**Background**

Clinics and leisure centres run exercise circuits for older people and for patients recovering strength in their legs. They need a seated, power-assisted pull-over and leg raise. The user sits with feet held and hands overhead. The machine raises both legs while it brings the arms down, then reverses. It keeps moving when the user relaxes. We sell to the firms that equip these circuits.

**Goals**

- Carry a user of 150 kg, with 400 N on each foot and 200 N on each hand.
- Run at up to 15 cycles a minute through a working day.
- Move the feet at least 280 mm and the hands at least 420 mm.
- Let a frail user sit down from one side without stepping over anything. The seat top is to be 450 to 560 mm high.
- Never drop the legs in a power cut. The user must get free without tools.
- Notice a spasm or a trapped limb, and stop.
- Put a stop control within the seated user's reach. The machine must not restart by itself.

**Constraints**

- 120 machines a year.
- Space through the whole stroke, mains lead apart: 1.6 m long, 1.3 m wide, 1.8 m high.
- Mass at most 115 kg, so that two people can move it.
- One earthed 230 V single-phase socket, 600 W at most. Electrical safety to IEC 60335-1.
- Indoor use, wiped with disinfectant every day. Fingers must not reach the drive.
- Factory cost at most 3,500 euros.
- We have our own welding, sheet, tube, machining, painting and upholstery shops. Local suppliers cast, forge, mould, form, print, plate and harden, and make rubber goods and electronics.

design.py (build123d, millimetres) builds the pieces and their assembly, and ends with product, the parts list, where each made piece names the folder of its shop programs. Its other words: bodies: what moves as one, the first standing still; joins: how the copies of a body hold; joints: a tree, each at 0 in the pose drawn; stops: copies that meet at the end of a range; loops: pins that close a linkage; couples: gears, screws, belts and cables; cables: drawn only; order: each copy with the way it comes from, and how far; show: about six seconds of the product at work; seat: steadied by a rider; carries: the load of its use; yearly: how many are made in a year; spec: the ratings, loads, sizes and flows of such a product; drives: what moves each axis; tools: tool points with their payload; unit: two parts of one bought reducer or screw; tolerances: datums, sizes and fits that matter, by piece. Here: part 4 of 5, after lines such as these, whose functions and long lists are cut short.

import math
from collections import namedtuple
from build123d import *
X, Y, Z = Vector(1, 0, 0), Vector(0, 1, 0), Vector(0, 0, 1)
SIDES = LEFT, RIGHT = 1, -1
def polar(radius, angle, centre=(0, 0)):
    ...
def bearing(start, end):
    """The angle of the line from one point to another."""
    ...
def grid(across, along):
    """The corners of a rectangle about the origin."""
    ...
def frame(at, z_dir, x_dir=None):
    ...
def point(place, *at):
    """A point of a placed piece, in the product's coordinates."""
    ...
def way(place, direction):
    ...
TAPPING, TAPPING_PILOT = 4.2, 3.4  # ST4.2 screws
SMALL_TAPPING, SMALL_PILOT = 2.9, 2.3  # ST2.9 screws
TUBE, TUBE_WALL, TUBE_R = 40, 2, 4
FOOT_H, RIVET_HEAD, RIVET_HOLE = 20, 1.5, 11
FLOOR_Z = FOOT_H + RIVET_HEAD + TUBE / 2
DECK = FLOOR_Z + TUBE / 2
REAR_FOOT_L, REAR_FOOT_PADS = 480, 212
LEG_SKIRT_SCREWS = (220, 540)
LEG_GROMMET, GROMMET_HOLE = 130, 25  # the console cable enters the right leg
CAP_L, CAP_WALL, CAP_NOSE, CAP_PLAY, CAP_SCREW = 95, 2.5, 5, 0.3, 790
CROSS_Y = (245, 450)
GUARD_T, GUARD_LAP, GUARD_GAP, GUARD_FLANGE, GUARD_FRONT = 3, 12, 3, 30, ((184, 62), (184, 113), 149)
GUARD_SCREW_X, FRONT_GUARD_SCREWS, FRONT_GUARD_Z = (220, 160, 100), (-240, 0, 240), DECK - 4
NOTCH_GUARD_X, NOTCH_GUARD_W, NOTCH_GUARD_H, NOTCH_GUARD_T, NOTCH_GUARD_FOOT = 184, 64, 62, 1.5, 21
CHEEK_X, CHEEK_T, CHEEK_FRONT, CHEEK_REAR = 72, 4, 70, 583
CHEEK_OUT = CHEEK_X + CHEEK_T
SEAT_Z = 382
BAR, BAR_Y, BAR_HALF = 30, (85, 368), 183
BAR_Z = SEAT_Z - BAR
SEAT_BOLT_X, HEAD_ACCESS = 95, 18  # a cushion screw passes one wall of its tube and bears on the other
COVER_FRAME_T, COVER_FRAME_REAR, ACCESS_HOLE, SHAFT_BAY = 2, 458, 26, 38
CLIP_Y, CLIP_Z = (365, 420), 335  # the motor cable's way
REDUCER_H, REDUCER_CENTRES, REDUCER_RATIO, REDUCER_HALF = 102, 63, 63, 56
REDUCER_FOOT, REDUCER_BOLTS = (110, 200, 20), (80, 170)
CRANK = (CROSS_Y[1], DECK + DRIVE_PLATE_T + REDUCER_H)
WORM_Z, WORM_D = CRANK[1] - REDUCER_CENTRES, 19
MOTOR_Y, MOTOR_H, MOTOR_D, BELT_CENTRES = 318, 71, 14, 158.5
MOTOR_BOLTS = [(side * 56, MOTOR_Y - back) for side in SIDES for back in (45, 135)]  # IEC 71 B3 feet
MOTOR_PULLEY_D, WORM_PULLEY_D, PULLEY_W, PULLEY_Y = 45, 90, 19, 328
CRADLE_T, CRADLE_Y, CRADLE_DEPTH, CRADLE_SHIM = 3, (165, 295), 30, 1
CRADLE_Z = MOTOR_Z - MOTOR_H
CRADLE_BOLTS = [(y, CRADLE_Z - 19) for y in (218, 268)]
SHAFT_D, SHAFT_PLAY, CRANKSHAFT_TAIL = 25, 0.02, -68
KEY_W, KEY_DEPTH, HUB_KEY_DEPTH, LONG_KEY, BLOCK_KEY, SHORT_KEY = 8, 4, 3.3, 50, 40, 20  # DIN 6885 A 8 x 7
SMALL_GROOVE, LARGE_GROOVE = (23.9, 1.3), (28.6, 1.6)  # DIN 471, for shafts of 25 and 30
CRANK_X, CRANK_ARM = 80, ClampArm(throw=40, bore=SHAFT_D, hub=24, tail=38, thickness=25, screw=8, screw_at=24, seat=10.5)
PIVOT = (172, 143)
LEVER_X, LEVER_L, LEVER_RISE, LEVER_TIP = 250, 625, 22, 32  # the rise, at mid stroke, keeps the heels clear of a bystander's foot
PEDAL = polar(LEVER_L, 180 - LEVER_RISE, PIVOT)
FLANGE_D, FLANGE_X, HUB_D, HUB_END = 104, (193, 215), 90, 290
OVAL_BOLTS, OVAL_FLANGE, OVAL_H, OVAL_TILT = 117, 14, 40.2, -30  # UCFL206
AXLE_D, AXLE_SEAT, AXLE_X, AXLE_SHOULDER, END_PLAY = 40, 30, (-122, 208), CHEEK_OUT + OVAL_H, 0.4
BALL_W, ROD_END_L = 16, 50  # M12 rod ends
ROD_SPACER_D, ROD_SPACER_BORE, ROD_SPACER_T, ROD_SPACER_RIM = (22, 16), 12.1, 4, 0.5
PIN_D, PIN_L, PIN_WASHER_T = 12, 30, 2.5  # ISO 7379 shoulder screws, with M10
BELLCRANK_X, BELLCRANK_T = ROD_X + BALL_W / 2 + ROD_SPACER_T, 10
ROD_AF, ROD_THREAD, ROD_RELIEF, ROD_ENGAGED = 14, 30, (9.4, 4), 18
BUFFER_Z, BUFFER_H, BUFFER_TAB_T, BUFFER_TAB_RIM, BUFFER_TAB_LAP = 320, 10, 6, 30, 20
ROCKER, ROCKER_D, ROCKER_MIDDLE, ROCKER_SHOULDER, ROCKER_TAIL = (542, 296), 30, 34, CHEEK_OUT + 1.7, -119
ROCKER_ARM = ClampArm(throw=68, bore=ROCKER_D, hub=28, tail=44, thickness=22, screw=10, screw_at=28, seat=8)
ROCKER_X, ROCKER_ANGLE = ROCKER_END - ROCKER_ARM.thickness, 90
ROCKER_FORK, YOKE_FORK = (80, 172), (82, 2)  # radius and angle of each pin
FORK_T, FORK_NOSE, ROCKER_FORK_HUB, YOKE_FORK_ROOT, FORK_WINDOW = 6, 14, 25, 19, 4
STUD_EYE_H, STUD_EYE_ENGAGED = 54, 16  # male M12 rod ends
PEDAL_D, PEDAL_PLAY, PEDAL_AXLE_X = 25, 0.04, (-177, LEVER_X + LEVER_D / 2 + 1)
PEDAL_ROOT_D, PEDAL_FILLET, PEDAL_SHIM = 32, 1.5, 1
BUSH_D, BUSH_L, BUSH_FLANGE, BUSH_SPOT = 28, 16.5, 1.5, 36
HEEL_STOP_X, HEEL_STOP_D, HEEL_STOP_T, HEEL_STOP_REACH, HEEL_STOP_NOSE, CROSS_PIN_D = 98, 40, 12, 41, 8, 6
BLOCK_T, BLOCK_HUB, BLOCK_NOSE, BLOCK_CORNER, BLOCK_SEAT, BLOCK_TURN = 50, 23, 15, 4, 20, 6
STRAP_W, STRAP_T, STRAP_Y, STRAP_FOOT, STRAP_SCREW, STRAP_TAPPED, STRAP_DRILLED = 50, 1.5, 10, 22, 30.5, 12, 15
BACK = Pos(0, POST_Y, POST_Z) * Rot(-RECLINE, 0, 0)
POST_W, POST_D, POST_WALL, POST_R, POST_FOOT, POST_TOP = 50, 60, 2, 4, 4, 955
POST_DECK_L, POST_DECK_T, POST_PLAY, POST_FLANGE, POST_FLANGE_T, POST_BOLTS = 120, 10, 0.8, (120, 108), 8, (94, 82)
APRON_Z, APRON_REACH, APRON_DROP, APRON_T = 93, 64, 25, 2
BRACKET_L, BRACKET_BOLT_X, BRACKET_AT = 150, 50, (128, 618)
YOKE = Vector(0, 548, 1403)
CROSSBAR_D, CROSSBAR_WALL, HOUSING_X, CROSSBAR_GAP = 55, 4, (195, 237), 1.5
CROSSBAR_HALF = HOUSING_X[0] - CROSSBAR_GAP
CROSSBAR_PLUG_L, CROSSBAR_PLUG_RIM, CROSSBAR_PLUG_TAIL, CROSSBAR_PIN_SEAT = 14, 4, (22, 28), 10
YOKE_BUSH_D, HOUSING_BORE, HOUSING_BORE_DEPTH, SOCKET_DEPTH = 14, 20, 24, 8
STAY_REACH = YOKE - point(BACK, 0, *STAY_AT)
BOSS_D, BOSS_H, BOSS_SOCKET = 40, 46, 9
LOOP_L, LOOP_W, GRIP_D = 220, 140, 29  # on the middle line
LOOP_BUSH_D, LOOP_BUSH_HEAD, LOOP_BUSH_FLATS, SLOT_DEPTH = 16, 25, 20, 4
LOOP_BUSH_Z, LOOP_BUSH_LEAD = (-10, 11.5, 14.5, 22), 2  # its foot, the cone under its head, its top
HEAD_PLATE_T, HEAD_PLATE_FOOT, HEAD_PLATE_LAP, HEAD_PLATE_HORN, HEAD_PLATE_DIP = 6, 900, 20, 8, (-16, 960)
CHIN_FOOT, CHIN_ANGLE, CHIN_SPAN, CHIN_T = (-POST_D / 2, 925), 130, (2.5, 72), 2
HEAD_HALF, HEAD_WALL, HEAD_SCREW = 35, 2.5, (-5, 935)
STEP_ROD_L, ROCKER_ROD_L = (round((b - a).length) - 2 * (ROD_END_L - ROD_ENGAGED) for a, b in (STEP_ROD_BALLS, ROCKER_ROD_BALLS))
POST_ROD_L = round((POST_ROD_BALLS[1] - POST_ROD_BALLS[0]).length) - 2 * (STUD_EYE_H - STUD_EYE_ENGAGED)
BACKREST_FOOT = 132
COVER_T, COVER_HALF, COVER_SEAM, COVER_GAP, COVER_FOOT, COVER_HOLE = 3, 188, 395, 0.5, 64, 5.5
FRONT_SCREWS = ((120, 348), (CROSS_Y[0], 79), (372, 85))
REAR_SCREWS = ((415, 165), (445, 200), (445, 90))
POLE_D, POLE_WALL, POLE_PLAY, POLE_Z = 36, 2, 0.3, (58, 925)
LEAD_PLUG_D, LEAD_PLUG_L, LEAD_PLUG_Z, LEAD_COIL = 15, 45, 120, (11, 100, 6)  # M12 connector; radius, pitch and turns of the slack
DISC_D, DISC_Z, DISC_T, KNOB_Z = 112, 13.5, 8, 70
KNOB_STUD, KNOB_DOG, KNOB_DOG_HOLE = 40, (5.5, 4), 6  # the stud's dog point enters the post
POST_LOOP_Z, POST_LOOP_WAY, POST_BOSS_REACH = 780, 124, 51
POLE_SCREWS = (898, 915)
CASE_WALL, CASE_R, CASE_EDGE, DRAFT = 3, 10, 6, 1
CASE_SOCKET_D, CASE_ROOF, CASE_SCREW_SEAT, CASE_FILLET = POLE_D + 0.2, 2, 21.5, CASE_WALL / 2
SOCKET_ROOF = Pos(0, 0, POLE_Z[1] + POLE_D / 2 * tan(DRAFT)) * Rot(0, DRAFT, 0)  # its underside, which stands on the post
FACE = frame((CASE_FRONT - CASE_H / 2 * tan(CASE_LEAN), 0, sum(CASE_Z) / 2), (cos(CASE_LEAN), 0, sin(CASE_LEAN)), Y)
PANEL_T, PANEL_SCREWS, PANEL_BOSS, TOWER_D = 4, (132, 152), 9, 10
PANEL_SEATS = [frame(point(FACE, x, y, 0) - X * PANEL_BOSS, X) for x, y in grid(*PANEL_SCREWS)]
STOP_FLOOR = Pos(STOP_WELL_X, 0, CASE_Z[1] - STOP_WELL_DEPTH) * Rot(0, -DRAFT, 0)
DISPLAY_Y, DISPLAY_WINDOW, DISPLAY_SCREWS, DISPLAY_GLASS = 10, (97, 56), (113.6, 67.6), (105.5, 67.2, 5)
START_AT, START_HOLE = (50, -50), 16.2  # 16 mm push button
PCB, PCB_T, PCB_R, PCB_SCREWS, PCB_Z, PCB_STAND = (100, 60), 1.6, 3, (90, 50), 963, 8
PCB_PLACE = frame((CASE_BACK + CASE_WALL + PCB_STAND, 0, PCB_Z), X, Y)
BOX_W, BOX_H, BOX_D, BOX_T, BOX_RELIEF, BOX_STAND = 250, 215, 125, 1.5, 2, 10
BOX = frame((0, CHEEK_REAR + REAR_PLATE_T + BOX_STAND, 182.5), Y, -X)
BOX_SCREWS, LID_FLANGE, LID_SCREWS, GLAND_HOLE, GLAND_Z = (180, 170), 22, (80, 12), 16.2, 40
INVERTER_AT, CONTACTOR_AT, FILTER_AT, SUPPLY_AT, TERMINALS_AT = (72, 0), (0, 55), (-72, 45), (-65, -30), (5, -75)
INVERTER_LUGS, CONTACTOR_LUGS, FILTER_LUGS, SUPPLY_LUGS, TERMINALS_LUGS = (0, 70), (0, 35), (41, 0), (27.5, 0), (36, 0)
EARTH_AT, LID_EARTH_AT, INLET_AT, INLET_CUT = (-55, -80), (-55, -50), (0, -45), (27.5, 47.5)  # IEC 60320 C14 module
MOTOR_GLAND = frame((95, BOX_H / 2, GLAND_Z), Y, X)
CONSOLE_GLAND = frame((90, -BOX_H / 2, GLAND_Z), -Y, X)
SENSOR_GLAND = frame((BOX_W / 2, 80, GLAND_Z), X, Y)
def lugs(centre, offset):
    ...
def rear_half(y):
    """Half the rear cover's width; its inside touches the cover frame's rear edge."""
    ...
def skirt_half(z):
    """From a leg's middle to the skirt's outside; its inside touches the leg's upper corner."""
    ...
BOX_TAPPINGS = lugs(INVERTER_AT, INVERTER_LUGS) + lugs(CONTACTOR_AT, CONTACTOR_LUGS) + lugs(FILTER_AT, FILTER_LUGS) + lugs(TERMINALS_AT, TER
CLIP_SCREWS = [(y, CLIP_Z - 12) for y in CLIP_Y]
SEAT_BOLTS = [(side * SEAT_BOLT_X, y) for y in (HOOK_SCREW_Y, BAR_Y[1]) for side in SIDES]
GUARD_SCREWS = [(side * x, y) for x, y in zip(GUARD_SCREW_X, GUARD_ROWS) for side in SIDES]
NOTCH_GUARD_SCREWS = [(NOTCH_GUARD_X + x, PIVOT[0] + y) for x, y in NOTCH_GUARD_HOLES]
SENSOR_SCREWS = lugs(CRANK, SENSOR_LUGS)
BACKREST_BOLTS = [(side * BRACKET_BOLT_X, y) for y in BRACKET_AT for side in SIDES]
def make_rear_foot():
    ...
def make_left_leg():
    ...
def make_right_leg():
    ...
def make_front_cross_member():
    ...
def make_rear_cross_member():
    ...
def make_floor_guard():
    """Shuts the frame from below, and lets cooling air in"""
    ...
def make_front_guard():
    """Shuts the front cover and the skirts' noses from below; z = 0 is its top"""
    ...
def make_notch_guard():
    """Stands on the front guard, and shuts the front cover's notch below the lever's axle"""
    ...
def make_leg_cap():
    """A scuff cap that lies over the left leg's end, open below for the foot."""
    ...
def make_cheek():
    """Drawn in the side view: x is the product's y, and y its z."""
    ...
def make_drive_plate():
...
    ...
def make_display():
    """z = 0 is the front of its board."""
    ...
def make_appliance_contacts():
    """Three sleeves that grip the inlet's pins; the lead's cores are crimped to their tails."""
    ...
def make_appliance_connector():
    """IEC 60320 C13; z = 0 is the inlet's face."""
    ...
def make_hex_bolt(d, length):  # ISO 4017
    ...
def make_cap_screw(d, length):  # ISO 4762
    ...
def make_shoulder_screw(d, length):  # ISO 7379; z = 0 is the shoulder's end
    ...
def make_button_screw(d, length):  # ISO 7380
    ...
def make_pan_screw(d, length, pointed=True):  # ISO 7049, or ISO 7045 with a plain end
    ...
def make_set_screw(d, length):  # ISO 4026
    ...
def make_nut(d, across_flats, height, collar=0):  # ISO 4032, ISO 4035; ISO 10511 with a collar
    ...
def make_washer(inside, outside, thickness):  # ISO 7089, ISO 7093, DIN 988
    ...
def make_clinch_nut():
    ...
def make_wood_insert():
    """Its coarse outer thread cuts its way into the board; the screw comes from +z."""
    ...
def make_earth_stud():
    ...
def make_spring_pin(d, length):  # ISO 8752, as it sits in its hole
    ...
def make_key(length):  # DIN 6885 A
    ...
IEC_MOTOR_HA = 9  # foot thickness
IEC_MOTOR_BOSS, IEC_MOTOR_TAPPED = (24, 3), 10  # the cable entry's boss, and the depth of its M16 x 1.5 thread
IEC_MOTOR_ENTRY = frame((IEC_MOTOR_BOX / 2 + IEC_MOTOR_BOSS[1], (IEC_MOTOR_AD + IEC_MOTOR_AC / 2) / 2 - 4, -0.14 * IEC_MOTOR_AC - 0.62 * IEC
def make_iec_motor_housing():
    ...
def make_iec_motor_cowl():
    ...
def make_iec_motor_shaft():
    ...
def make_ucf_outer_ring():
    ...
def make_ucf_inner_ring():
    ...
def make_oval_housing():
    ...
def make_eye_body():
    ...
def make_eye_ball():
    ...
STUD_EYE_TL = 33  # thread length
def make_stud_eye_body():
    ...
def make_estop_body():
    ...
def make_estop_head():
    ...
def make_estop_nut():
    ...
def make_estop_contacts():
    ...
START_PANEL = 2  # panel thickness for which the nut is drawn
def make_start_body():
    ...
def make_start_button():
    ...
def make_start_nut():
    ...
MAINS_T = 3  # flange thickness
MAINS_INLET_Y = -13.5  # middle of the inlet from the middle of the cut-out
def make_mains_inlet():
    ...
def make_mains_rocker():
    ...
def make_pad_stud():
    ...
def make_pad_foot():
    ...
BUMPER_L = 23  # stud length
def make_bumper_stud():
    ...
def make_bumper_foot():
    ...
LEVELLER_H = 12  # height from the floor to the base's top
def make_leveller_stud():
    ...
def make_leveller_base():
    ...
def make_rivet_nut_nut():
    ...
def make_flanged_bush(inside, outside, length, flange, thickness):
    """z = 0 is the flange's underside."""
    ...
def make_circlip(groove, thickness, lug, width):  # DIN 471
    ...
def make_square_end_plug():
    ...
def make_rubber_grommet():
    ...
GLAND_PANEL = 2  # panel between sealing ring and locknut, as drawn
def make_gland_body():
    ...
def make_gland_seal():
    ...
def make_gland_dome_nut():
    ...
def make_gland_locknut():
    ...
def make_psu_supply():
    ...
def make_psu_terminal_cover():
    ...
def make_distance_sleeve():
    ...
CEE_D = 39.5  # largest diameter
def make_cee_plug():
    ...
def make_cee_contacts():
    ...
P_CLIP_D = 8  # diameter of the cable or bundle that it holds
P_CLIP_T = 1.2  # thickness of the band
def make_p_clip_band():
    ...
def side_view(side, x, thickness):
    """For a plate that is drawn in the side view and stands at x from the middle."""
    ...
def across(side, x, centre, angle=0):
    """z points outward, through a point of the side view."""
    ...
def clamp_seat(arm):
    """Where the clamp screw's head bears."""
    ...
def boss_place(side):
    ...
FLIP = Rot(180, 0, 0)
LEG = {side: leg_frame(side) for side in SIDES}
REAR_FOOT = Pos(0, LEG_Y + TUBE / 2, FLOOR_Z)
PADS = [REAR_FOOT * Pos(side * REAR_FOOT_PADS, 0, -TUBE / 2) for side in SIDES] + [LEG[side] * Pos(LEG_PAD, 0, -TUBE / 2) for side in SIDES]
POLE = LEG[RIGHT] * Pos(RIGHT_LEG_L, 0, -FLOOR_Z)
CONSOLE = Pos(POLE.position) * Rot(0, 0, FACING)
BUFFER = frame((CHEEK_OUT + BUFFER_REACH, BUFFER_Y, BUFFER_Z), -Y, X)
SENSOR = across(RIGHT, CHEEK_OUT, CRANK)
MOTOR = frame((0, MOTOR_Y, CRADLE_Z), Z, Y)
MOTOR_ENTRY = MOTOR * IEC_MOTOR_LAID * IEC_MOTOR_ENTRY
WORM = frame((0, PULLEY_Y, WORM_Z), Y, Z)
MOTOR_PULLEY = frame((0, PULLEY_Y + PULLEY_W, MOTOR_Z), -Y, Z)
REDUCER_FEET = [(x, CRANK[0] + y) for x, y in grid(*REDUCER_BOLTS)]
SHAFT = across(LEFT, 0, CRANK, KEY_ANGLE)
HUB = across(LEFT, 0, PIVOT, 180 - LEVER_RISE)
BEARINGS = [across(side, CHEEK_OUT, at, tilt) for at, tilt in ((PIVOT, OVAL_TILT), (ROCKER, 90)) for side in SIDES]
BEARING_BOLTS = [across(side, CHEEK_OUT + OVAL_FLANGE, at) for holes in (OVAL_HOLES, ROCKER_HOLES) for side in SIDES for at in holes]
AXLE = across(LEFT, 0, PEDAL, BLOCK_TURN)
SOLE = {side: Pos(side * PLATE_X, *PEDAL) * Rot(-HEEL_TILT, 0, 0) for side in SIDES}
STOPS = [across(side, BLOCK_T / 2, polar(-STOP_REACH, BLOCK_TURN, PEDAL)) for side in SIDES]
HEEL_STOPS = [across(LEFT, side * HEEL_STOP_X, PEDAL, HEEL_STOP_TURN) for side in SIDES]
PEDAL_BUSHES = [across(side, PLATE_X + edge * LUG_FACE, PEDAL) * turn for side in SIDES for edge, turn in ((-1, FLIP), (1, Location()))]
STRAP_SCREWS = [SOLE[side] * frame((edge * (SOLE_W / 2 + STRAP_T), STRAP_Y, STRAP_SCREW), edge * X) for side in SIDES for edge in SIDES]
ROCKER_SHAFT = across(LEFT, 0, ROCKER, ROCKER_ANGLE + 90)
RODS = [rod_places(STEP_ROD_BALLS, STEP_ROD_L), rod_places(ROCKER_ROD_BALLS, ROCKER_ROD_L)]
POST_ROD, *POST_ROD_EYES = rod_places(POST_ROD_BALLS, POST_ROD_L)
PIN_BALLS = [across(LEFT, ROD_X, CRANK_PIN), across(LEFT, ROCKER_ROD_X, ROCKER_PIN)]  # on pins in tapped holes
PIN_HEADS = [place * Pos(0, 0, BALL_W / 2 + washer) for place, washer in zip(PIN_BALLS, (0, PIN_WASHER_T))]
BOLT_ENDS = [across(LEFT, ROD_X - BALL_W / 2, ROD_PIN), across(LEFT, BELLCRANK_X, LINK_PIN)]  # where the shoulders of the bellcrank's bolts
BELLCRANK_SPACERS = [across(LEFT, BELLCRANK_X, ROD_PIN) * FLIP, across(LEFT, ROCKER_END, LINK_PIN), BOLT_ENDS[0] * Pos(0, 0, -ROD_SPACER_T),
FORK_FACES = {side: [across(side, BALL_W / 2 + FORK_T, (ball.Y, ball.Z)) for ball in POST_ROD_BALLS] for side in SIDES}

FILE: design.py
POST_SEATS = [BACK * Pos(x, y, POST_DECK_T + POST_FLANGE_T) for x, y in grid(*POST_BOLTS)]
CHIN = BACK * frame((0, *CHIN_FOOT), (0, *polar(1, CHIN_ANGLE - 90)), -X)
BACKREST = BACK * frame((0, -POST_D / 2 - TUBE, BACKREST_FOOT), -Y, X)
SEAT = Pos(0, 0, SEAT_Z)
CUSHION_SEATS = [place * Pos(x, y, -TUBE_WALL) * FLIP for place, bolts in ((SEAT, SEAT_BOLTS), (BACKREST, BACKREST_BOLTS)) for x, y in bolts]
YOKE_END = {side: across(side, 0, (YOKE.Y, YOKE.Z), bearing((STAY_REACH.Y, STAY_REACH.Z), (0, 0))) for side in SIDES}
LOOP_DROP = SLOT_DEPTH - BOSS_H / 2 - LOOP_BUSH_Z[-1]
POST_BOSS = Pos(POLE.position) * Rot(0, 0, POST_LOOP_WAY) * Pos(-POST_BOSS_REACH, 0, POST_LOOP_Z + LOOP_DROP) * FLIP
BOSSES = [boss_place(LEFT), boss_place(RIGHT), POST_BOSS]
LOOPS = [frame(point(boss, 0, 0, LOOP_DROP), way(boss, Z), out) * Pos(LOOP_L / 2, 0, 0) for boss, out in zip(BOSSES, (X, -X, way(POST_BOSS, X)))]
START_BUTTON_PLACE = CONSOLE * FACE * Pos(*START_AT, PANEL_T)
CASE_GLAND = CONSOLE * SOCKET_ROOF * Pos(0, 0, CASE_ROOF)
LEAD_PLUG = POLE * Pos(0, 0, LEAD_PLUG_Z)
STOP_BUTTON = CONSOLE * STOP_FLOOR
DISPLAY = CONSOLE * FACE * Pos(0, DISPLAY_Y, -DISPLAY_GLASS[2] - 0.3)
BOARD = CONSOLE * PCB_PLACE

GLANDS = [BOX * gland for gland in (MOTOR_GLAND, CONSOLE_GLAND, SENSOR_GLAND)]
INSIDE = BOX * Pos(0, 0, BOX_T)
INLET = BOX * Pos(*INLET_AT, BOX_D + 2 * BOX_T)
EARTH_STUDS = [BOX * Pos(*EARTH_AT), BOX * Pos(*LID_EARTH_AT, BOX_D + 2 * BOX_T) * FLIP]
CONNECTOR = INLET * Pos(0, MAINS_INLET_Y, MAINS_T)
WALL_PLUG = frame((590, 660, CEE_D / 2), Y, X)

if __name__ == "__main__":
    seat_bar, cheek, cover_frame, seat_hook, rod_spacer = make_seat_bar(), make_cheek(), make_cover_frame(), make_seat_hook(), make_rod_spacer()
    long_strap, short_strap, stop_bar, stop_sleeve = make_long_strap(), make_short_strap(), make_stop_bar(), make_stop_sleeve()
    footplate, heel_stop, pedal_spacer, cross_pin = make_footplate(), make_heel_stop(), make_pedal_spacer(), make_spring_pin(CROSS_PIN_D, HEEL_STOP_D)
    rocker_fork, yoke_fork, head_plate, short_key = make_rocker_fork(), make_yoke_fork(), make_head_plate(), make_key(SHORT_KEY)
    bracket, housing, crossbar_plug, boss, cover_web = make_backrest_bracket(), make_end_housing(), make_crossbar_plug(), make_arm_boss(), make_cover_web()
    hand_loop, hand_loop_end, loop_bush, loop_grip = make_hand_loop(), make_hand_loop_end(), make_loop_bush(), make_loop_grip()
    rivet_nut, pad_stud, pad = make_rivet_nut_nut(), make_pad_stud(), make_pad_foot()
    square_plug, housing_plug, circlip = make_square_end_plug(), make_housing_plug(), make_circlip(SMALL_GROOVE[0], 1.2, 4.4, 3)
    pedal_bush = make_flanged_bush(PEDAL_D + 0.06, BUSH_D, BUSH_L, 35, BUSH_FLANGE)
    yoke_bush = make_flanged_bush(PIN_D + 0.06, YOKE_BUSH_D, 15, 20, 1)  # its bore is E10 once it is pressed in
    eye, left_eye, ball, left_ball, insert = make_eye_body(), make_eye_body(), make_eye_ball(), make_eye_ball(), make_wood_insert()
    stud_eye, stud_ball = make_stud_eye_body(), make_eye_ball()
    oval_housing, oval_outer, oval_inner = make_oval_housing(), make_ucf_outer_ring(), make_ucf_inner_ring()
    gland_body, gland_seal, gland_dome, gland_nut = make_gland_body(), make_gland_seal(), make_gland_dome_nut(), make_gland_locknut()
    clinch_nut, p_clip, box_spacer = make_clinch_nut(), make_p_clip_band(), make_distance_sleeve()
    hex_6x16, hex_6x20, hex_10x25, hex_14x40 = (make_hex_bolt(*size) for size in ((6, 16), (6, 20), (10, 25), (14, 40)))
    cap_5x20, cap_8x16, pin = make_cap_screw(5, 20), make_cap_screw(8, 16), make_shoulder_screw(PIN_D, PIN_L)
    button_4x8, button_5x12, button_10x60 = (make_button_screw(*size) for size in ((4, 8), (5, 12), (10, 60)))
    tapping_10, tapping_13, tapping_19, small_10 = (make_pan_screw(*size) for size in ((TAPPING, 9.5), (TAPPING, 13), (TAPPING, 19), (SMALL_TAPPING, 9.5)))
    pan_3x4, set_5x6 = make_pan_screw(3, 4, pointed=False), make_set_screw(5, 6)
    lock_4, lock_6 = make_nut(4, 7, 3.2, 1.8), make_nut(6, 10, 5.2, 1.8)
    lock_8, lock_10, lock_14 = make_nut(8, 13, 6.8, 2.4), make_nut(10, 16, 8.4, 3), make_nut(14, 21, 12.8, 4.2)
    jam_nut, left_jam_nut = make_nut(12, 18, 6), make_nut(12, 18, 6)
    washer_3, washer_4, washer_6, washer_8 = make_washer(3.2, 9, 0.8), make_washer(4.3, 9, 0.8), make_washer(6.4, 12, 1.6), make_washer(8.4, 16, 1.6)
    washer_10, washer_12 = make_washer(10.5, 20, 2), make_washer(13, 24, PIN_WASHER_T)
    strap_washer, shim, earth_stud = make_washer(5.3, 15, 1), make_washer(6.1, 12, CRADLE_SHIM), make_earth_stud()

    assembly = Compound(children=[
        REAR_FOOT * make_rear_foot(),  # Rear foot-1
        LEG[LEFT] * make_left_leg(),  # Left leg-1
        LEG[RIGHT] * make_right_leg(),  # Right leg-1
        Pos(0, CROSS_Y[0], FLOOR_Z) * make_front_cross_member(),  # Front cross member-1
        Pos(0, CROSS_Y[1], FLOOR_Z) * make_rear_cross_member(),  # Rear cross member-1
        *[side_view(side, CHEEK_X, CHEEK_T) * cheek for side in SIDES],  # Cheek
        Pos(0, 0, DECK) * make_drive_plate(),  # Drive plate-1
        BACK * make_post_deck(),  # Post deck-1
        frame((0, CHEEK_REAR, 0), Y, -X) * make_rear_plate(),  # Rear plate-1
        *[Pos(0, y, BAR_Z + BAR / 2) * seat_bar for y in BAR_Y],  # Seat bar
        *[side_view(side, BAR_HALF, COVER_FRAME_T) * cover_frame for side in SIDES],  # Cover frame
        BUFFER * Pos(-BUFFER_REACH, 0, 0) * make_buffer_tab(),  # Buffer tab-1
        across(LEFT, 0, PIVOT) * make_axle_tube(),  # Axle tube-1
        POLE * make_post_socket(),  # Post socket-1
        POLE * Pos(0, 0, DISC_Z) * make_post_disc(),  # Post disc-1
        *[place * FLIP * rivet_nut for place in PADS],  # Rivet nut
        *[place * Pos(0, 0, -RIVET_HEAD) * pad_stud for place in PADS],  # Foot stud
        *[place * Pos(0, 0, -RIVET_HEAD) * pad for place in PADS],  # Rubber foot
        POLE * Pos(0, 0, LEVELLER_H) * make_leveller_stud(),  # Levelling stud-1
        POLE * Pos(0, 0, LEVELLER_H) * make_leveller_base(),  # Levelling base-1
        *[REAR_FOOT * frame((side * REAR_FOOT_L / 2, 0, 0), side * X, Y) * square_plug for side in SIDES],  # Square plug
        *[BACKREST * frame((side * BRACKET_L / 2, y, -TUBE / 2), side * X, Y) * square_plug for y in BRACKET_AT for side in SIDES],  # Bracket plug
        LEG[LEFT] * make_leg_cap(),  # Leg cap-1
        LEG[LEFT] * frame((CAP_SCREW, -TUBE / 2 - CAP_PLAY - CAP_WALL, 0), -Y) * tapping_10,  # Leg cap screw-1
        LEG[RIGHT] * frame((LEG_GROMMET, TUBE / 2, 0), Y) * make_rubber_grommet(),  # Grommet-1
        BUFFER * make_bumper_stud(),  # Buffer stud-1
        BUFFER * make_bumper_foot(),  # Buffer-1
        BUFFER * Pos(0, 0, BUFFER_TAB_T) * lock_8,  # Buffer nut-1
        Pos(0, 0, DECK - TUBE - GUARD_T) * make_floor_guard(),  # Floor guard-1
        *[Pos(x, y, DECK - TUBE - GUARD_T) * FLIP * tapping_10 for x, y in GUARD_SCREWS],  # Floor guard screw
        Pos(0, 0, FRONT_GUARD_Z) * make_front_guard(),  # Front guard-1
        Pos(NOTCH_GUARD_X, PIVOT[0], FRONT_GUARD_Z) * make_notch_guard(),  # Notch guard-1
        *[Pos(x, y, FRONT_GUARD_Z - GUARD_T) * FLIP * tapping_10 for x, y in NOTCH_GUARD_SCREWS],  # Notch guard screw
        *[frame((x, CROSS_Y[0] - TUBE / 2 - GUARD_T, FLOOR_Z), -Y) * tapping_10 for x in FRONT_GUARD_SCREWS],  # Front guard screw

        Pos(0, *CRANK) * make_reducer_case(),  # Reducer case-1
        SHAFT * make_reducer_wheel(),  # Reducer wheel-1
        WORM * make_reducer_worm(),  # Reducer worm-1
        *[Pos(x, y, DECK) * FLIP * hex_10x25 for x, y in REDUCER_FEET],  # Reducer bolt, thread lock
        WORM * make_worm_pulley(),  # Worm pulley-1
        MOTOR_PULLEY * make_motor_pulley(),  # Motor pulley-1
        *[place * frame((0, d / 2 + 6, PULLEY_W + 5), Y) * set_5x6 for place, d in ((WORM, WORM_D), (MOTOR_PULLEY, MOTOR_D))],  # Pulley set screw, thread lock
        frame((0, PULLEY_Y + PULLEY_W / 2, WORM_Z), -Y, X) * make_belt(),  # Belt-1
        MOTOR * make_iec_motor_housing(),  # Motor housing-1
        MOTOR * make_iec_motor_cowl(),  # Motor cowl-1
        MOTOR * make_iec_motor_shaft(),  # Motor shaft-1
        Pos(0, 0, CRADLE_Z) * make_motor_cradle(),  # Motor cradle-1
        *[Pos(x, y, CRADLE_Z - CRADLE_T) * FLIP * hex_6x20 for x, y in MOTOR_BOLTS],  # Motor bolt
        *[Pos(x, y, CRADLE_Z + IEC_MOTOR_HA) * lock_6 for x, y in MOTOR_BOLTS],  # Motor nut
        *[across(side, CHEEK_X - CRADLE_SHIM - CRADLE_T, bolt) * FLIP * clinch_nut for side in SIDES for bolt in CRADLE_BOLTS],  # Clinch nut
        *[across(side, CHEEK_X - CRADLE_SHIM, bolt) * shim for side in SIDES for bolt in CRADLE_BOLTS],  # Cradle shim
        *[across(side, CHEEK_OUT, bolt) * washer_6 for side in SIDES for bolt in CRADLE_BOLTS],  # Cradle washer
        *[across(side, CHEEK_OUT + 1.6, bolt) * hex_6x16 for side in SIDES for bolt in CRADLE_BOLTS],  # Cradle bolt, thread lock
        *[across(RIGHT, CHEEK_OUT, (y, CLIP_Z), -90) * p_clip for y in CLIP_Y],  # Cable clip
        *[across(RIGHT, CHEEK_OUT + 2.6, screw) * button_4x8 for screw in CLIP_SCREWS],  # Clip screw
        SENSOR * make_crank_sensor(),  # Crank sensor-1
        *[across(RIGHT, CHEEK_OUT + 3, screw) * button_4x8 for screw in SENSOR_SCREWS],  # Sensor screw

        SHAFT * make_crankshaft(),  # Crankshaft-1
        SHAFT * frame((SHAFT_D / 2 - KEY_DEPTH, 0, 0), X, Z) * make_key(LONG_KEY),  # Wheel key-1
        SHAFT * frame((SHAFT_D / 2 - KEY_DEPTH, 0, KEYWAYS[1][0]), X, Z) * short_key,  # Crank key-1
        SHAFT * Pos(0, 0, -REDUCER_HALF) * FLIP * circlip,  # Circlip-1
        SHAFT * Pos(0, 0, CRANKSHAFT_TAIL) * FLIP * make_sensor_magnet(),  # Sensor magnet, thread lock-1
        SHAFT * Pos(0, 0, REDUCER_HALF) * make_crank_spacer(),  # Crank spacer-1
        SHAFT * Pos(0, 0, CRANK_X) * make_crank(),  # Crank-1
        SHAFT * Pos(0, 0, CRANK_X) * clamp_seat(CRANK_ARM) * make_cap_screw(CRANK_ARM.screw, 40),  # Crank clamp screw, thread lock-1
        ROCKER_SHAFT * make_rocker_shaft(),  # Rocker shaft-1
        *[side_view(side, BALL_W / 2, FORK_T) * Pos(*ROCKER) * Rot(0, 0, ROCKER_FORK[1]) * rocker_fork for side in SIDES],  # Rocker fork
        ROCKER_SHAFT * frame((ROCKER_D / 2 - KEY_DEPTH, 0, ROCKER_KEY_AT), X, Z) * short_key,  # Rocker key-1
        ROCKER_SHAFT * Pos(0, 0, ROCKER_X) * make_rocker_arm(),  # Rocker arm-1
        ROCKER_SHAFT * Pos(0, 0, ROCKER_X) * clamp_seat(ROCKER_ARM) * make_cap_screw(ROCKER_ARM.screw, 50),  # Rocker clamp screw, thread lock-1
        RODS[0][0] * make_step_rod(),  # Step rod-1
        RODS[1][0] * make_rocker_rod(),  # Rocker rod-1
        *[place * eye for _, place, _ in RODS],  # Rod end
        *[place * ball for _, place, _ in RODS],  # Rod end ball
        *[place * Pos(0, 0, -ROD_END_L) * FLIP * jam_nut for _, place, _ in RODS],  # Jam nut
        *[place * left_eye for _, _, place in RODS],  # Left-hand rod end
        *[place * left_ball for _, _, place in RODS],  # Left-hand rod end ball
        *[place * Pos(0, 0, -ROD_END_L) * FLIP * left_jam_nut for _, _, place in RODS],  # Left-hand jam nut
        *[place * Pos(0, 0, -BALL_W / 2 - ROD_SPACER_T) * rod_spacer for place in PIN_BALLS],  # Rod spacer
        *[place * rod_spacer for place in BELLCRANK_SPACERS],  # Bellcrank spacer
        *[place * Pos(0, 0, -PIN_L) * pin for place in PIN_HEADS],  # Pin bolt, thread lock
        *[place * pin for place in BOLT_ENDS],  # Bellcrank bolt
        *[place * Pos(0, 0, -ROD_SPACER_T) * FLIP * lock_10 for place in BOLT_ENDS],  # Bellcrank nut
        POST_ROD * make_post_rod(),  # Post rod-1
        *[place * stud_eye for place in POST_ROD_EYES],  # Post rod end
        *[place * stud_ball for place in POST_ROD_EYES],  # Post rod end ball
        *[POST_ROD * end * jam_nut for end in (FLIP, Pos(0, 0, POST_ROD_L))],  # Post rod nut
        *[place * washer_12 for place in (*FORK_FACES[LEFT], PIN_BALLS[1] * Pos(0, 0, BALL_W / 2))],  # Pin washer
        *[place * Pos(0, 0, PIN_WASHER_T - PIN_L) * pin for place in FORK_FACES[LEFT]],  # Fork bolt
        *[place * washer_10 for place in FORK_FACES[RIGHT]],  # Fork washer
        *[place * Pos(0, 0, 2) * lock_10 for place in FORK_FACES[RIGHT]],  # Fork nut

        *[place * oval_housing for place in BEARINGS],  # Flange unit housing
        *[place * oval_outer for place in BEARINGS],  # Flange unit outer ring
        *[place * oval_inner for place in BEARINGS],  # Flange unit inner ring
        *[place * hex_14x40 for place in BEARING_BOLTS],  # Flange unit bolt
        *[place * Pos(0, 0, -OVAL_FLANGE - CHEEK_T) * FLIP * lock_14 for place in BEARING_BOLTS],  # Flange unit nut
        HUB * make_lever_axle(),  # Lever axle-1
        HUB * Pos(0, 0, -AXLE_SHOULDER - END_PLAY) * FLIP * make_circlip(LARGE_GROOVE[0], 1.5, 5, 3.5),  # Lever circlip-1
        HUB * make_lever_hub(),  # Lever hub-1
        HUB * Pos(0, 0, HUB_END) * make_hub_cap(),  # Hub cap-1
        side_view(LEFT, BELLCRANK_X, BELLCRANK_T) * Pos(*PIVOT) * make_bellcrank(),  # Bellcrank-1
        HUB * frame((0, 0, LEVER_X), X, Z) * make_left_lever(),  # Left lever-1
        HUB * frame((LEVER_L + LEVER_TIP, 0, LEVER_X), X) * make_lever_plug(),  # Lever plug-1
        AXLE * make_pedal_axle(),  # Pedal axle-1
        AXLE * Pos(0, 0, COLLAR_X) * make_pedal_collar(),  # Pedal collar-1
        AXLE * Pos(0, 0, PEDAL_CIRCLIP) * make_washer(PEDAL_D, 35, PEDAL_SHIM),  # Pedal shim-1
        AXLE * Pos(0, 0, PEDAL_CIRCLIP) * FLIP * circlip,  # Circlip-2
        AXLE * frame((PEDAL_D / 2 - KEY_DEPTH, 0, 0), X, Z) * make_key(BLOCK_KEY),  # Block key-1
        AXLE * Pos(0, 0, -BLOCK_T / 2) * make_stop_block(),  # Stop block-1
        AXLE * frame((0, BLOCK_SEAT, 0), Y) * make_button_screw(8, 25),  # Block screw, thread lock-1
        *[place * stop_bar for place in STOPS],  # Stop bar
        *[place * stop_sleeve for place in STOPS],  # Stop sleeve
        *[across(side, BLOCK_T / 2, PEDAL) * pedal_spacer for side in SIDES],  # Pedal spacer
        *[place * Pos(0, 0, -HEEL_STOP_T / 2) * heel_stop for place in HEEL_STOPS],  # Heel stop
        *[place * frame((0, -HEEL_STOP_D / 2, 0), -Y, Z) * cross_pin for place in HEEL_STOPS],  # Heel stop pin
        *[SOLE[side] * footplate for side in SIDES],  # Footplate
        *[place * pedal_bush for place in PEDAL_BUSHES],  # Pedal bush
        *[SOLE[side] * Pos(0, STRAP_Y, 0) * Rot(0, 0, 180) * long_strap for side in SIDES],  # Long strap
        *[SOLE[side] * Pos(0, STRAP_Y, 0) * short_strap for side in SIDES],  # Short strap
        *[place * strap_washer for place in STRAP_SCREWS],  # Strap washer
        *[place * Pos(0, 0, 1) * button_5x12 for place in STRAP_SCREWS],  # Strap screw

        BACK * make_back_post(),  # Back post-1
        BACK * Pos(0, 0, POST_DECK_T) * make_post_flange(),  # Post flange-1
        *[place * washer_10 for place in POST_SEATS],  # Post washer
        *[place * Pos(0, 0, 2) * hex_10x25 for place in POST_SEATS],  # Post bolt, thread lock
        *[BACKREST * Pos(0, y, -TUBE / 2) * bracket for y in BRACKET_AT],  # Backrest bracket
        frame(YOKE - STAY_REACH, X.cross(STAY_REACH), X) * make_yoke_stay(),  # Yoke stay-1
        *[BACK * side_view(side, POST_W / 2, HEAD_PLATE_T) * head_plate for side in SIDES],  # Head plate
        CHIN * make_chin_plate(),  # Chin plate-1
        BACK * Pos(0, -POST_D / 2, APRON_Z) * make_post_apron(),  # Post apron-1
        *[YOKE_END[side] * housing for side in SIDES],  # End housing
        *[YOKE_END[side] * Pos(0, 0, HOUSING_X[0]) * FLIP * yoke_bush for side in SIDES],  # Yoke bush
        *[YOKE_END[side] * Pos(0, 0, CROSSBAR_HALF - CROSSBAR_PIN_SEAT) * pin for side in SIDES],  # Crossbar screw, thread lock
        *[YOKE_END[side] * Pos(0, 0, HOUSING_X[1]) * housing_plug for side in SIDES],  # Housing plug
        Pos(YOKE) * make_crossbar(),  # Crossbar-1
        *[YOKE_END[side] * crossbar_plug for side in SIDES],  # Crossbar plug
        *[Pos(YOKE) * side_view(side, BALL_W / 2, FORK_T) * Rot(0, 0, YOKE_FORK[1]) * yoke_fork for side in SIDES],  # Yoke fork
        Pos(YOKE) * make_left_arm(),  # Left arm-1
        Pos(YOKE) * make_right_arm(),  # Right arm-1
        *[place * boss for place in BOSSES],  # Arm boss
        *[place * hand_loop for place in LOOPS],  # Hand loop
        *[place * Rot(0, 0, 180) * hand_loop_end for place in LOOPS],  # Hand loop end
        *[place * Pos(0, 0, LOOP_DROP) * loop_bush for place in BOSSES],  # Loop bush
        *[place * loop_grip for place in LOOPS],  # Loop grip
        *[place * Pos(0, 0, BOSS_H / 2) * button_10x60 for place in BOSSES],  # Loop screw, thread lock
        BACK * make_head_cover(),  # Head cover-1
        *[BACK * frame((side * HEAD_HALF, *HEAD_SCREW), side * X) * button_4x8 for side in SIDES],  # Head cover screw

        SEAT * make_seat_board(),  # Seat board-1
        SEAT * make_seat_foam(),  # Seat foam-1
        SEAT * make_seat_vinyl(),  # Seat vinyl-1
        BACKREST * make_backrest_board(),  # Backrest board-1
        BACKREST * make_backrest_foam(),  # Backrest foam-1
        BACKREST * make_backrest_vinyl(),  # Backrest vinyl-1
        *[place * Pos(x, y, 0) * FLIP * insert for place, bolts in ((SEAT, SEAT_BOLTS), (BACKREST, BACKREST_BOLTS)) for x, y in bolts],  # Wood insert
        *[SEAT * Pos(side * SEAT_BOLT_X, 0, 0) * seat_hook for side in SIDES],  # Seat hook
        *[place * washer_8 for place in CUSHION_SEATS],  # Cushion washer
        *[place * Pos(0, 0, 1.6) * cap_8x16 for place in CUSHION_SEATS[:4]],  # Seat screw
        *[place * Pos(0, 0, 1.6) * cap_8x16 for place in CUSHION_SEATS[4:]],  # Backrest screw, thread lock
        make_front_cover(),  # Front cover-1
        make_rear_cover(),  # Rear cover-1
        *[across(side, rear_half(y - 4) if y > COVER_SEAM else COVER_HALF, (y, z)) * tapping_10 for side in SIDES for y, z in FRONT_SCREWS + REAR_SCREWS],  # Cover screw
        *[across(side, BAR_HALF + COVER_FRAME_T, REAR_SCREWS[0]) * washer_4 for side in SIDES],  # Cover spacer
        *[frame((0, COVER_SEAM + COVER_T / 2, 0), -side * Y, side * X) * Pos(0, 0, -COVER_T / 2) * cover_web for side in SIDES],  # Cover web
        make_left_skirt(),  # Left skirt-1
        make_right_skirt(),  # Right skirt-1
        *[LEG[side] * frame((along, side * skirt_half(FLOOR_Z - 4), 0), side * Y) * tapping_10 for side in SIDES for along in LEG_SKIRT_SCREWS],  # Skirt screw

        POLE * make_left_bell(),  # Left bell-1
        POLE * make_right_bell(),  # Right bell-1
        *[POLE * Pos(x, y, DISC_Z) * FLIP * tapping_19 for side in SIDES for x, y in bell_screws(side)],  # Bell screw
        POLE * frame((POLE_D / 2 + KNOB_STUD, 0, KNOB_Z), X) * make_post_knob(),  # Post knob-1
        CONSOLE * make_console_post(),  # Console post-1
        POST_BOSS * frame((BOSS_D / 2 - BOSS_SOCKET, 0, 0), X, Z) * make_post_stub(),  # Post stub-1
        CONSOLE * make_console_case(),  # Console case-1
        *[CONSOLE * frame((CASE_SCREW_SEAT, 0, z), X) * tapping_10 for z in POLE_SCREWS],  # Case screw
        CONSOLE * FACE * make_console_panel(),  # Console panel-1
        *[CONSOLE * seat * Pos(0, 0, -CASE_WALL) * FLIP * tapping_13 for seat in PANEL_SEATS],  # Panel screw
        DISPLAY * make_display(),  # Touch display-1
        *[DISPLAY * Pos(x, y, -PCB_T) * FLIP * small_10 for x, y in grid(*DISPLAY_SCREWS)],  # Display screw
        BOARD * make_console_board(),  # Console board-1
        *[BOARD * Pos(x, y, PCB_T) * small_10 for x, y in grid(*PCB_SCREWS)],  # Board screw
        STOP_BUTTON * make_estop_body(),  # Stop button body-1
        STOP_BUTTON * make_estop_head(),  # Stop button head-1
        STOP_BUTTON * make_estop_nut(),  # Stop button nut-1
        STOP_BUTTON * make_estop_contacts(),  # Stop button contacts-1
        START_BUTTON_PLACE * make_start_body(),  # Start button body-1
        START_BUTTON_PLACE * make_start_button(),  # Start button head-1

        START_BUTTON_PLACE * Pos(0, 0, START_PANEL - PANEL_T) * make_start_nut(),  # Start button nut-1
        LEAD_PLUG * make_lead_plug(),  # Console lead plug-1
        LEAD_PLUG * FLIP * make_lead_socket(),  # Console lead socket-1
        LEAD_PLUG * make_lead_sleeve(),  # Console lead sleeve-1

        BOX * make_electrical_tray(),  # Electrical tray-1
        BOX * make_electrical_lid(),  # Electrical lid-1
        *[BOX * Pos(x, y, -BOX_STAND) * box_spacer for x, y in grid(*BOX_SCREWS)],  # Box spacer
        *[INSIDE * Pos(x, y, 0) * cap_5x20 for x, y in grid(*BOX_SCREWS)],  # Box screw
        *[BOX * frame((side * (BOX_W / 2 + BOX_T), edge * LID_SCREWS[0], BOX_D - LID_SCREWS[1]), side * X) * tapping_10 for side in SIDES for edge in SIDES],  # Lid screw
        INSIDE * Pos(*INVERTER_AT) * make_inverter(),  # Inverter-1
        INSIDE * Pos(*CONTACTOR_AT) * make_contactor(),  # Contactor-1
        INSIDE * Pos(*FILTER_AT) * make_mains_filter(),  # Mains filter-1
        INSIDE * Pos(*FILTER_AT) * make_filter_terminals(),  # Mains filter terminals-1
        INSIDE * Pos(*TERMINALS_AT) * make_terminal_block(),  # Terminal block-1
        *[INSIDE * Pos(x, y, 3) * tapping_10 for x, y in BOX_TAPPINGS],  # Unit screw
        INSIDE * Pos(*SUPPLY_AT) * make_psu_supply(),  # Power supply-1
        INSIDE * Pos(*SUPPLY_AT) * make_psu_terminal_cover(),  # Power supply cover-1
        *[BOX * Pos(x, y, 0) * FLIP * washer_3 for x, y in lugs(SUPPLY_AT, SUPPLY_LUGS)],  # Supply washer
        *[BOX * Pos(x, y, -0.8) * FLIP * pan_3x4 for x, y in lugs(SUPPLY_AT, SUPPLY_LUGS)],  # Supply screw
        *[place * earth_stud for place in EARTH_STUDS],  # Earth stud
        *[place * Pos(0, 0, BOX_T) * washer_4 for place in EARTH_STUDS],  # Earth washer
        *[place * Pos(0, 0, BOX_T + 0.8) * lock_4 for place in EARTH_STUDS],  # Earth nut
        *[place * gland_body for place in (*GLANDS, CASE_GLAND, MOTOR_ENTRY)],  # Gland body
        *[place * gland_seal for place in (*GLANDS, CASE_GLAND, MOTOR_ENTRY)],  # Gland seal
        *[place * gland_dome for place in (*GLANDS, CASE_GLAND, MOTOR_ENTRY)],  # Gland dome nut
        *[place * gland_nut for place in (*[gland * Pos(0, 0, GLAND_PANEL - BOX_T) for gland in GLANDS], CASE_GLAND)],  # Gland locknut
        INLET * make_mains_inlet(),  # Mains inlet-1
        INLET * make_mains_rocker(),  # Mains switch-1
        CONNECTOR * make_appliance_connector(),  # Appliance connector-1
        CONNECTOR * make_appliance_contacts(),  # Appliance connector contacts-1
        WALL_PLUG * make_cee_plug(),  # Mains plug-1
        WALL_PLUG * make_cee_contacts(),  # Mains plug contacts-1
    ])


# ---------------------------------------------------------------- the product

STEEL, WHITE, CREAM, NAVY = "mild steel S235", "#f1f1ec paint", "#ecebe2 plastic", "#1b2145 plastic"
MOTOR_NAME = "IEC foot motor 71 B3, 0.37 kW, 1370 rpm, 230/400 V"
REDUCER_NAME = "worm gearbox reducer, 63 centres, 63:1, 172 N m, self-locking, hollow shaft 25, tapped feet, lip seals, oil for life"
OVAL_NAME = "oval flanged bearing unit UCFL206, shaft 30, bolts 117 apart"
PIN_NAME = "shoulder screw 12 x 30, M10, ISO 7379, 12.9"
BUFFER_NAME = "polyurethane stop buffer 40 x 10, 90 Shore A, stud M8 x 23"
START_NAME = "panel push button 16 mm, momentary, flush, 3 A"
STOP_NAME = "emergency stop button 22 mm, 40 mm head, twist release, 2 NC"
GLAND_NAME = "cable gland M16 x 1.5, cable 4.5 to 10 mm, nylon, IP68"
INLET_NAME = "IEC appliance inlet with switch and fuse, C14, 10 A, snap-in, 1.5 mm"
SUPPLY_NAME = "enclosed power supply 24 V 25 W, 1.1 A, 78 x 51 x 28"
CONNECTOR_NAME = "moulded connector IEC 60320 C13 of the mains lead, 10 A"
PLUG_NAME = "European mains plug CEE 7/7, 10 A, 1.5 m cord 3 x 0.75 mm2"
EYE_NAME = "female rod end M12, {}-hand, bore 12, 19 kN"
STUD_EYE_NAME = "rod end M12, male, right-hand, bore 12, 19 kN"


def made(material, finish, *names, **more):
    return {name: {"folder": name.lower().replace(" ", "_"), "material": material, "finish": finish, **more} for name in names}


def bought(name, material, finish, grams, *threads, **more):
    return {"bought": name, "material": material, "finish": finish, "grams": grams, **({"threads": list(threads)} if threads else {}), **more}


def thread(male, d, pitch, start, end, **more):
    """Its ends are points, or heights on the z axis."""
    start, end = ([0, 0, p] if isinstance(p, (int, float)) else list(p) for p in (start, end))
    return {"male": male, "d": d, "pitch": pitch, "from": start, "to": end, **more}


def rod_threads(length):
    return [thread(True, 12, 1.75, 0, ROD_THREAD), thread(True, 12, 1.75, length - ROD_THREAD, length, hand="left")]


def copies(name, *numbers):
    return [f"{name}-{n}" for n in numbers]


def first(count, *names):
    return [f"{name}-{n}" for name in names for n in range(1, count + 1)]


def nth(n, *names):
    return [f"{name}-{n}" for name in names]


def pair(n, *names):
    """The two copies that belong to side n."""
    return [copy for name in names for copy in copies(name, 2 * n - 1, 2 * n)]


def joined(kind, one, *others):
    return [[other, one, kind] for other in others]


def xyz(vector):
    return [round(v, 3) for v in Vector(vector)]


def put(names, direction=None, travel=None, **more):
    step = {"put": [names] if isinstance(names, str) else names, **more}
    return step if direction is None else {**step, "from": xyz(Vector(direction).normalized()), "travel": travel}


def along_z(place, sign=1):
    return way(place, Z * sign)


def group(name, *steps):
    return {"group": name, "steps": list(steps)}


def hinge(name, on, moves, at, axis, **more):
    return {"name": name, "type": "hinge", "on": on, "moves": moves, "at": xyz(at), "axis": xyz(axis), **more}


def slide(name, on, place, sign, travel):
    """The moving part of a bought unit, along the unit's z."""
    return {"name": name, "type": "slide", "on": on, "moves": name, "at": xyz(place.position), "axis": [round(v, 6) for v in along_z(place, sign)], "range": [0, travel]}


def cable(diameter, finish, *points):
    """A cable on the frame, through these points."""
    points = [Vector(p) for p in points]
    runs = [(b - a).normalized() for a, b in zip(points, points[1:])]
    ways = [runs[0], *[(a + b).normalized() for a, b in zip(runs, runs[1:])], runs[-1]]
    return {"d": diameter, "finish": finish, "through": [["frame", xyz(p), xyz(w)] for p, w in zip(points, ways)]}


def within(place, *points):
    return [point(place, *p) for p in points]


SIDE_OF = {1: (LEFT, "left", "Left"), 2: (RIGHT, "right", "Right")}


def footplate_steps(n):
    """The heel stop lies between the lugs when the plate is slid on."""
    side, name, _ = SIDE_OF[n]
    out = side * X
    return group(f"{name} footplate", put(f"Footplate-{n}"), put(f"Pedal bush-{2 * n - 1}", -out, 25), put(f"Pedal bush-{2 * n}", out, 25),
                 put(f"Long strap-{n}", along_z(SOLE[side]), 40), put(f"Short strap-{n}", X, 40),
                 put(f"Strap washer-{2 * n - 1}", X, 10), put(f"Strap screw-{2 * n - 1}", X, 20),
                 put(f"Strap washer-{2 * n}", -X, 10), put(f"Strap screw-{2 * n}", -X, 20), put(f"Heel stop-{n}", along_z(SOLE[side], -1), 50))


def lever_steps():
    """The step lever is welded and coated, and gets its footplates, before it goes into its bearings."""
    return [
        footplate_steps(1), footplate_steps(2),
        group("stop block", put("Stop block-1"), *each_side(("Stop bar", 1, 30), ("Stop sleeve", 1, 120))),
        group("lever", put("Lever axle-1"), put("Bellcrank-1", X, 90), put("Lever hub-1", X, 25), put("Left lever-1", way(HUB, X), 90), put("Pedal axle-1", X, 470),
              put("Lever plug-1", way(HUB, X), 20), put("Hub cap-1", X, 20), put("Pedal collar-1", -X, 370), put("@left footplate", -X, 390), put("Pedal spacer-1", -X, 250),
              put("Block key-1", way(AXLE, X), 10), put("@stop block", -X, 330), put("Block screw, thread lock-1", way(AXLE, Y), 40), put("Pedal spacer-2", -X, 160),
              put("@right footplate", -X, 160), put("Pedal shim-1", -X, 15), put("Circlip-2", -X, 15), put(first(2, "Heel stop pin"), way(HEEL_STOPS[0], -Y), 45)),
    ]


def rod_steps(n, name):
    along = along_z(RODS[n - 1][0])
    return group(f"rod {n}", put(name), put(f"Jam nut-{n}", -along, 30), put(nth(n, "Rod end", "Rod end ball"), -along, 25),
                 put(f"Left-hand jam nut-{n}", along, 30), put(nth(n, "Left-hand rod end", "Left-hand rod end ball"), along, 25))


def cushion_steps(part, place, inserts, *fittings):
    front = along_z(place)
    return group(part.lower(), put(f"{part} board-1"), put(copies("Wood insert", *inserts), -front, 20), put(f"{part} foam-1", front, 20), put(f"{part} vinyl-1", front, 180), *fittings)


def bearing_steps(*numbers):
    """A flange unit on each cheek; the nuts go on from inside."""
    return [step for n in numbers for step in (
        put(nth(n, "Flange unit housing", "Flange unit outer ring", "Flange unit inner ring"), along_z(BEARINGS[n - 1]), 120),
        put(pair(n, "Flange unit bolt"), along_z(BEARINGS[n - 1]), 45),
        *[put(f"Flange unit nut-{k}", path=[xyz(along_z(BEARINGS[n - 1], -25)), *NUT_WAYS[BEARING_BOLTS[k - 1].position.Y > CRANK[0]]]) for k in (2 * n - 1, 2 * n)])]


def fork_steps(n):
    return [put(f"Pin washer-{n}", X, 120), put(f"Fork bolt-{n}", X, 150), put(f"Fork washer-{n}", -X, 120), put(f"Fork nut-{n}", -X, 120)]


def each_side(*steps):
    """Steps on the left, then on the right: (piece, copies a side, travel outward)."""
    return [put(copies(name, *range((n - 1) * count + 1, n * count + 1)), SIDE_OF[n][0] * X, travel) for n in SIDE_OF for name, count, travel in steps]


UP_POST, BEHIND_POST, TO_USER, OFF_FACE = along_z(BACK), way(BACK, Y), way(CONSOLE, X), along_z(CONSOLE * FACE)
BROWN, BLUE, EARTH_GREEN, GREY = "brown plastic", "blue plastic", "green plastic", "grey plastic"
CLIP_X = -CHEEK_OUT - P_CLIP_T - P_CLIP_D / 2
LEAD_SLACK = [(*polar(LEAD_COIL[0], 90 * k), LEAD_PLUG_Z + LEAD_COIL[1] * (1 + k / 4)) for k in range(4 * LEAD_COIL[2] + 1)]
FORK_PARTS = ("Post rod end ball", "Pin washer", "Fork bolt", "Fork washer", "Fork nut")
NUT_WAYS = ([[0, 0, 300]], [[0, 0, -20], [0, 150, 0]])  # to the lever's units from above, to the rocker's from behind

product = {
    "name": "Seated power-assisted pull-over and leg raise",
    "yearly": 120,
    "pieces": {
        **made(STEEL, WHITE, "Rear foot", "Left leg", "Right leg", "Front cross member", "Rear cross member", "Cheek", "Drive plate",
               "Post deck", "Rear plate", "Seat bar", "Cover frame", "Axle tube", "Post socket", "Post disc", "Lever hub",
               "Back post", "Post flange", "Post apron", "Chin plate", "Backrest bracket", "End housing", "Crossbar", "Crossbar plug", "Arm boss"),
        **made("structural steel S355", WHITE, "Rocker shaft", "Rocker fork", "Yoke fork", "Head plate", "Lever axle", "Bellcrank", "Buffer tab", "Left arm", "Right arm",
               "Left lever", "Pedal axle", "Yoke stay", "Console post", "Post stub"),
        **made("structural steel S355", "zinc steel", "Post rod"),
        **made("structural steel S355", "#2b2c30 paint", "Hand loop", "Hand loop end", "Loop bush"),
        **made("foam", "#2b2c30 rubber", "Loop grip"),
        **made("aluminium A356", "#6d7073 paint", "Footplate"),
        **made(STEEL, "blackened steel", "Heel stop"),
        **made("acetal (POM)", "white plastic", "Pedal spacer"),
        **made(STEEL, "zinc steel", "Motor cradle", "Crank spacer", "Pedal collar", "Seat hook"),
        **made("alloy steel 42CrMo4", "blackened steel", "Crankshaft", "Rod spacer"),
        "Bellcrank spacer": made("alloy steel 42CrMo4", "blackened steel", "Rod spacer")["Rod spacer"],
        **made("steel C45", "zinc steel", "Step rod", threads=rod_threads(STEP_ROD_L)),
        **made("steel C45", "zinc steel", "Rocker rod", threads=rod_threads(ROCKER_ROD_L)),
        **made("steel C45", "blackened steel", "Crank", "Rocker arm"),
        **made("aluminium 6061-T6", WHITE, "Stop block", "Stop bar"),
        **made("galvanised steel DX51D", "zinc steel", "Electrical tray", "Electrical lid", "Notch guard"),
        **made("ABS", CREAM, "Front cover", "Rear cover", "Cover web", "Left skirt", "Right skirt", "Console case", "Floor guard", "Front guard"),
        **made("PA12", CREAM, "Head cover", "Left bell", "Right bell", "Console panel"),
        **made("PA12", "#a9a9a6 plastic", "Leg cap"),
        **made("plywood", "plywood", "Seat board", "Backrest board"),
        **made("foam", "grey foam", "Seat foam", "Backrest foam"),
        **made("leather", NAVY, "Seat vinyl", "Backrest vinyl"),
        **made("fabric", "black fabric", "Long strap", "Short strap"),
        **made("FR4", "green", "Console board"),

        "Motor housing": bought(MOTOR_NAME, "aluminium", "grey paint", 4080, thread(False, 16, 1.5, xyz(IEC_MOTOR_ENTRY.position), xyz(point(IEC_MOTOR_ENTRY, 0, 0, -IEC_MOTOR_TAPPED)))),
        "Motor cowl": bought(MOTOR_NAME, "mild steel", "black paint", 180),
        "Motor shaft": bought(MOTOR_NAME, "steel C45", "steel", 1740, thread(False, 5, 0.8, 30, 20)),
        "Reducer case": bought(REDUCER_NAME, "aluminium", "#3d5f8f paint", 3600,
                               *[thread(False, 10, 1.5, (x, y, -REDUCER_H), (x, y, REDUCER_FOOT[2] - REDUCER_H)) for x, y in grid(*REDUCER_BOLTS)]),
        "Reducer wheel": bought(REDUCER_NAME, "phosphor bronze", "bronze", 1900),
        "Reducer worm": bought(REDUCER_NAME, "case-hardening steel 16MnCr5", "steel", 700),
        "Motor pulley": bought("ribbed belt pulley 6 PJ 45, bore 14 with keyway", "steel C45", "blackened steel", 230, thread(False, 5, 0.8, (0, MOTOR_D / 2, PULLEY_W + 5), (0, 14, PULLEY_W + 5))),
        "Worm pulley": bought("ribbed belt pulley 6 PJ 90, bore 19 with keyway", "cast iron", "blackened steel", 860, thread(False, 5, 0.8, (0, WORM_D / 2, PULLEY_W + 5), (0, 17, PULLEY_W + 5))),
        "Belt": bought("ribbed belt 6 PJ 533", "rubber", "black rubber", 25, flexible=True),
        "Flange unit housing": bought(OVAL_NAME, "cast iron", "green paint", 620),
        "Flange unit outer ring": bought(OVAL_NAME, "bearing steel 100Cr6 with rubber seals", "bright steel", 170),
        "Flange unit inner ring": bought(OVAL_NAME, "bearing steel 100Cr6", "bright steel", 140),
        # The rods' pins are drawn up to 35 N m, which their hardened spacers bear
        **{name: bought(PIN_NAME, "alloy steel 12.9", "blackened steel", 49.1, thread(True, 10, 1.5, -3, -16)) for name in ("Pin bolt, thread lock", "Bellcrank bolt", "Fork bolt", "Crossbar screw, thread lock")},
        "Post rod end": bought(STUD_EYE_NAME, "zinc steel", "zinc steel", 59, thread(True, 12, 1.75, -STUD_EYE_H, STUD_EYE_TL - STUD_EYE_H, hand="right")),
        "Post rod end ball": bought(STUD_EYE_NAME, "bearing steel", "chrome", 26),
        "Rod end": bought(EYE_NAME.format("right"), "zinc steel", "zinc steel", 81, thread(False, 12, 1.75, -50, -28, hand="right")),
        "Rod end ball": bought(EYE_NAME.format("right"), "bearing steel", "chrome", 26),
        "Left-hand rod end": bought(EYE_NAME.format("left"), "zinc steel", "zinc steel", 81, thread(False, 12, 1.75, -50, -28, hand="left")),
        "Left-hand rod end ball": bought(EYE_NAME.format("left"), "bearing steel", "chrome", 26),
        "Left-hand jam nut": bought("thin nut M12 left-hand, DIN 439", "zinc steel", "zinc steel", 8, thread(False, 12, 1.75, 0, 6, hand="left")),
        "Pedal bush": bought("flanged plain bush 25 x 28 x 16.5, flange 35, plastic", "filled pa6 with solid lubricant", "dark grey plastic", 3.75),
        "Yoke bush": bought("flanged plain bush 12 x 14 x 15, flange 20, plastic", "filled pa6 with solid lubricant", "dark grey plastic", 1.12),
        "Pedal shim": bought("shim ring 25 x 35 x 1, steel, DIN 988", "spring steel", "bright steel", 3.699),
        "Lever circlip": bought("shaft circlip DIN 471 30 x 1.5, groove 28.6 x 1.6", "spring steel", "blackened spring steel", 3.158),
        "Circlip": bought("shaft circlip DIN 471 25 x 1.2, groove 23.9 x 1.3", "spring steel", "blackened spring steel", 1.838),
        "Wheel key": bought("parallel key DIN6885 A 8 x 7 x 50, steel C45", "steel C45", "bright steel", 21.23),
        "Block key": bought("parallel key DIN6885 A 8 x 7 x 40, steel C45", "steel C45", "bright steel", 16.83),
        **{name: bought("parallel key DIN6885 A 8 x 7 x 20, steel C45", "steel C45", "bright steel", 8.04) for name in ("Crank key", "Rocker key")},
        "Heel stop pin": bought("slotted spring pin ISO 8752 6 x 40, heavy duty, 26.04 kN", "spring steel", "blackened spring steel", 5.3),
        "Stop sleeve": bought("rubber hose 19 x 26, 70 long", "rubber", "black rubber", 20),
        "Foot stud": bought("rubber foot with stud 50 x 20, M8 x 23, 120 kg", "zinc steel", "zinc steel", 35.89, thread(True, 8, 1.25, 0, 23)),
        "Rubber foot": bought("rubber foot with stud 50 x 20, M8 x 23, 120 kg", "rubber", "black rubber", 35.99),
        "Buffer stud": bought(BUFFER_NAME, "zinc steel", "zinc steel", 26.8, thread(True, 8, 1.25, 0, BUMPER_L)),
        "Buffer": bought(BUFFER_NAME, "polyurethane rubber", "black rubber", 12.6),
        "Levelling stud": bought("levelling foot, fixed base M8 x 25, base 25, 100 kg", "zinc steel", "zinc steel", 11.5, thread(True, 8, 1.25, 0, 25)),
        "Levelling base": bought("levelling foot, fixed base M8 x 25, base 25, 100 kg", "pa6", "black plastic", 2.4),
        "Rivet nut": bought("blind rivet nut M8, flat head, sheet 0.5-3, steel", "zinc steel", "zinc steel", 6.73, thread(False, 8, 1.25, -8.5, -16.5)),
        "Wood insert": bought("screw-in sleeve for wood, M8 inside, 14 x 15 outside, hexagon socket", "zinc steel", "zinc steel", 8, thread(False, 8, 1.25, -15, -4), thread(True, 14, -3.5, 0, -15)),
        "Square plug": bought("tube end plug or cap, plug for tube 40 x 40 x 1-2.5", "polyethylene", "white plastic", 9),
        "Bracket plug": bought("tube end plug or cap, plug for tube 40 x 40 x 1-2.5", "polyethylene", "white plastic", 9),
        "Lever plug": bought("ribbed plug for tube dia. 40, bore 28", "polyethylene", "white plastic", 4, flexible=True),
        "Hub cap": bought("ribbed plug for tube dia. 90 x 4", "polyethylene", "white plastic", 14, flexible=True),
        "Housing plug": bought("ribbed plug for a 20 hole, head 24", "polyethylene", "white plastic", 1, flexible=True),
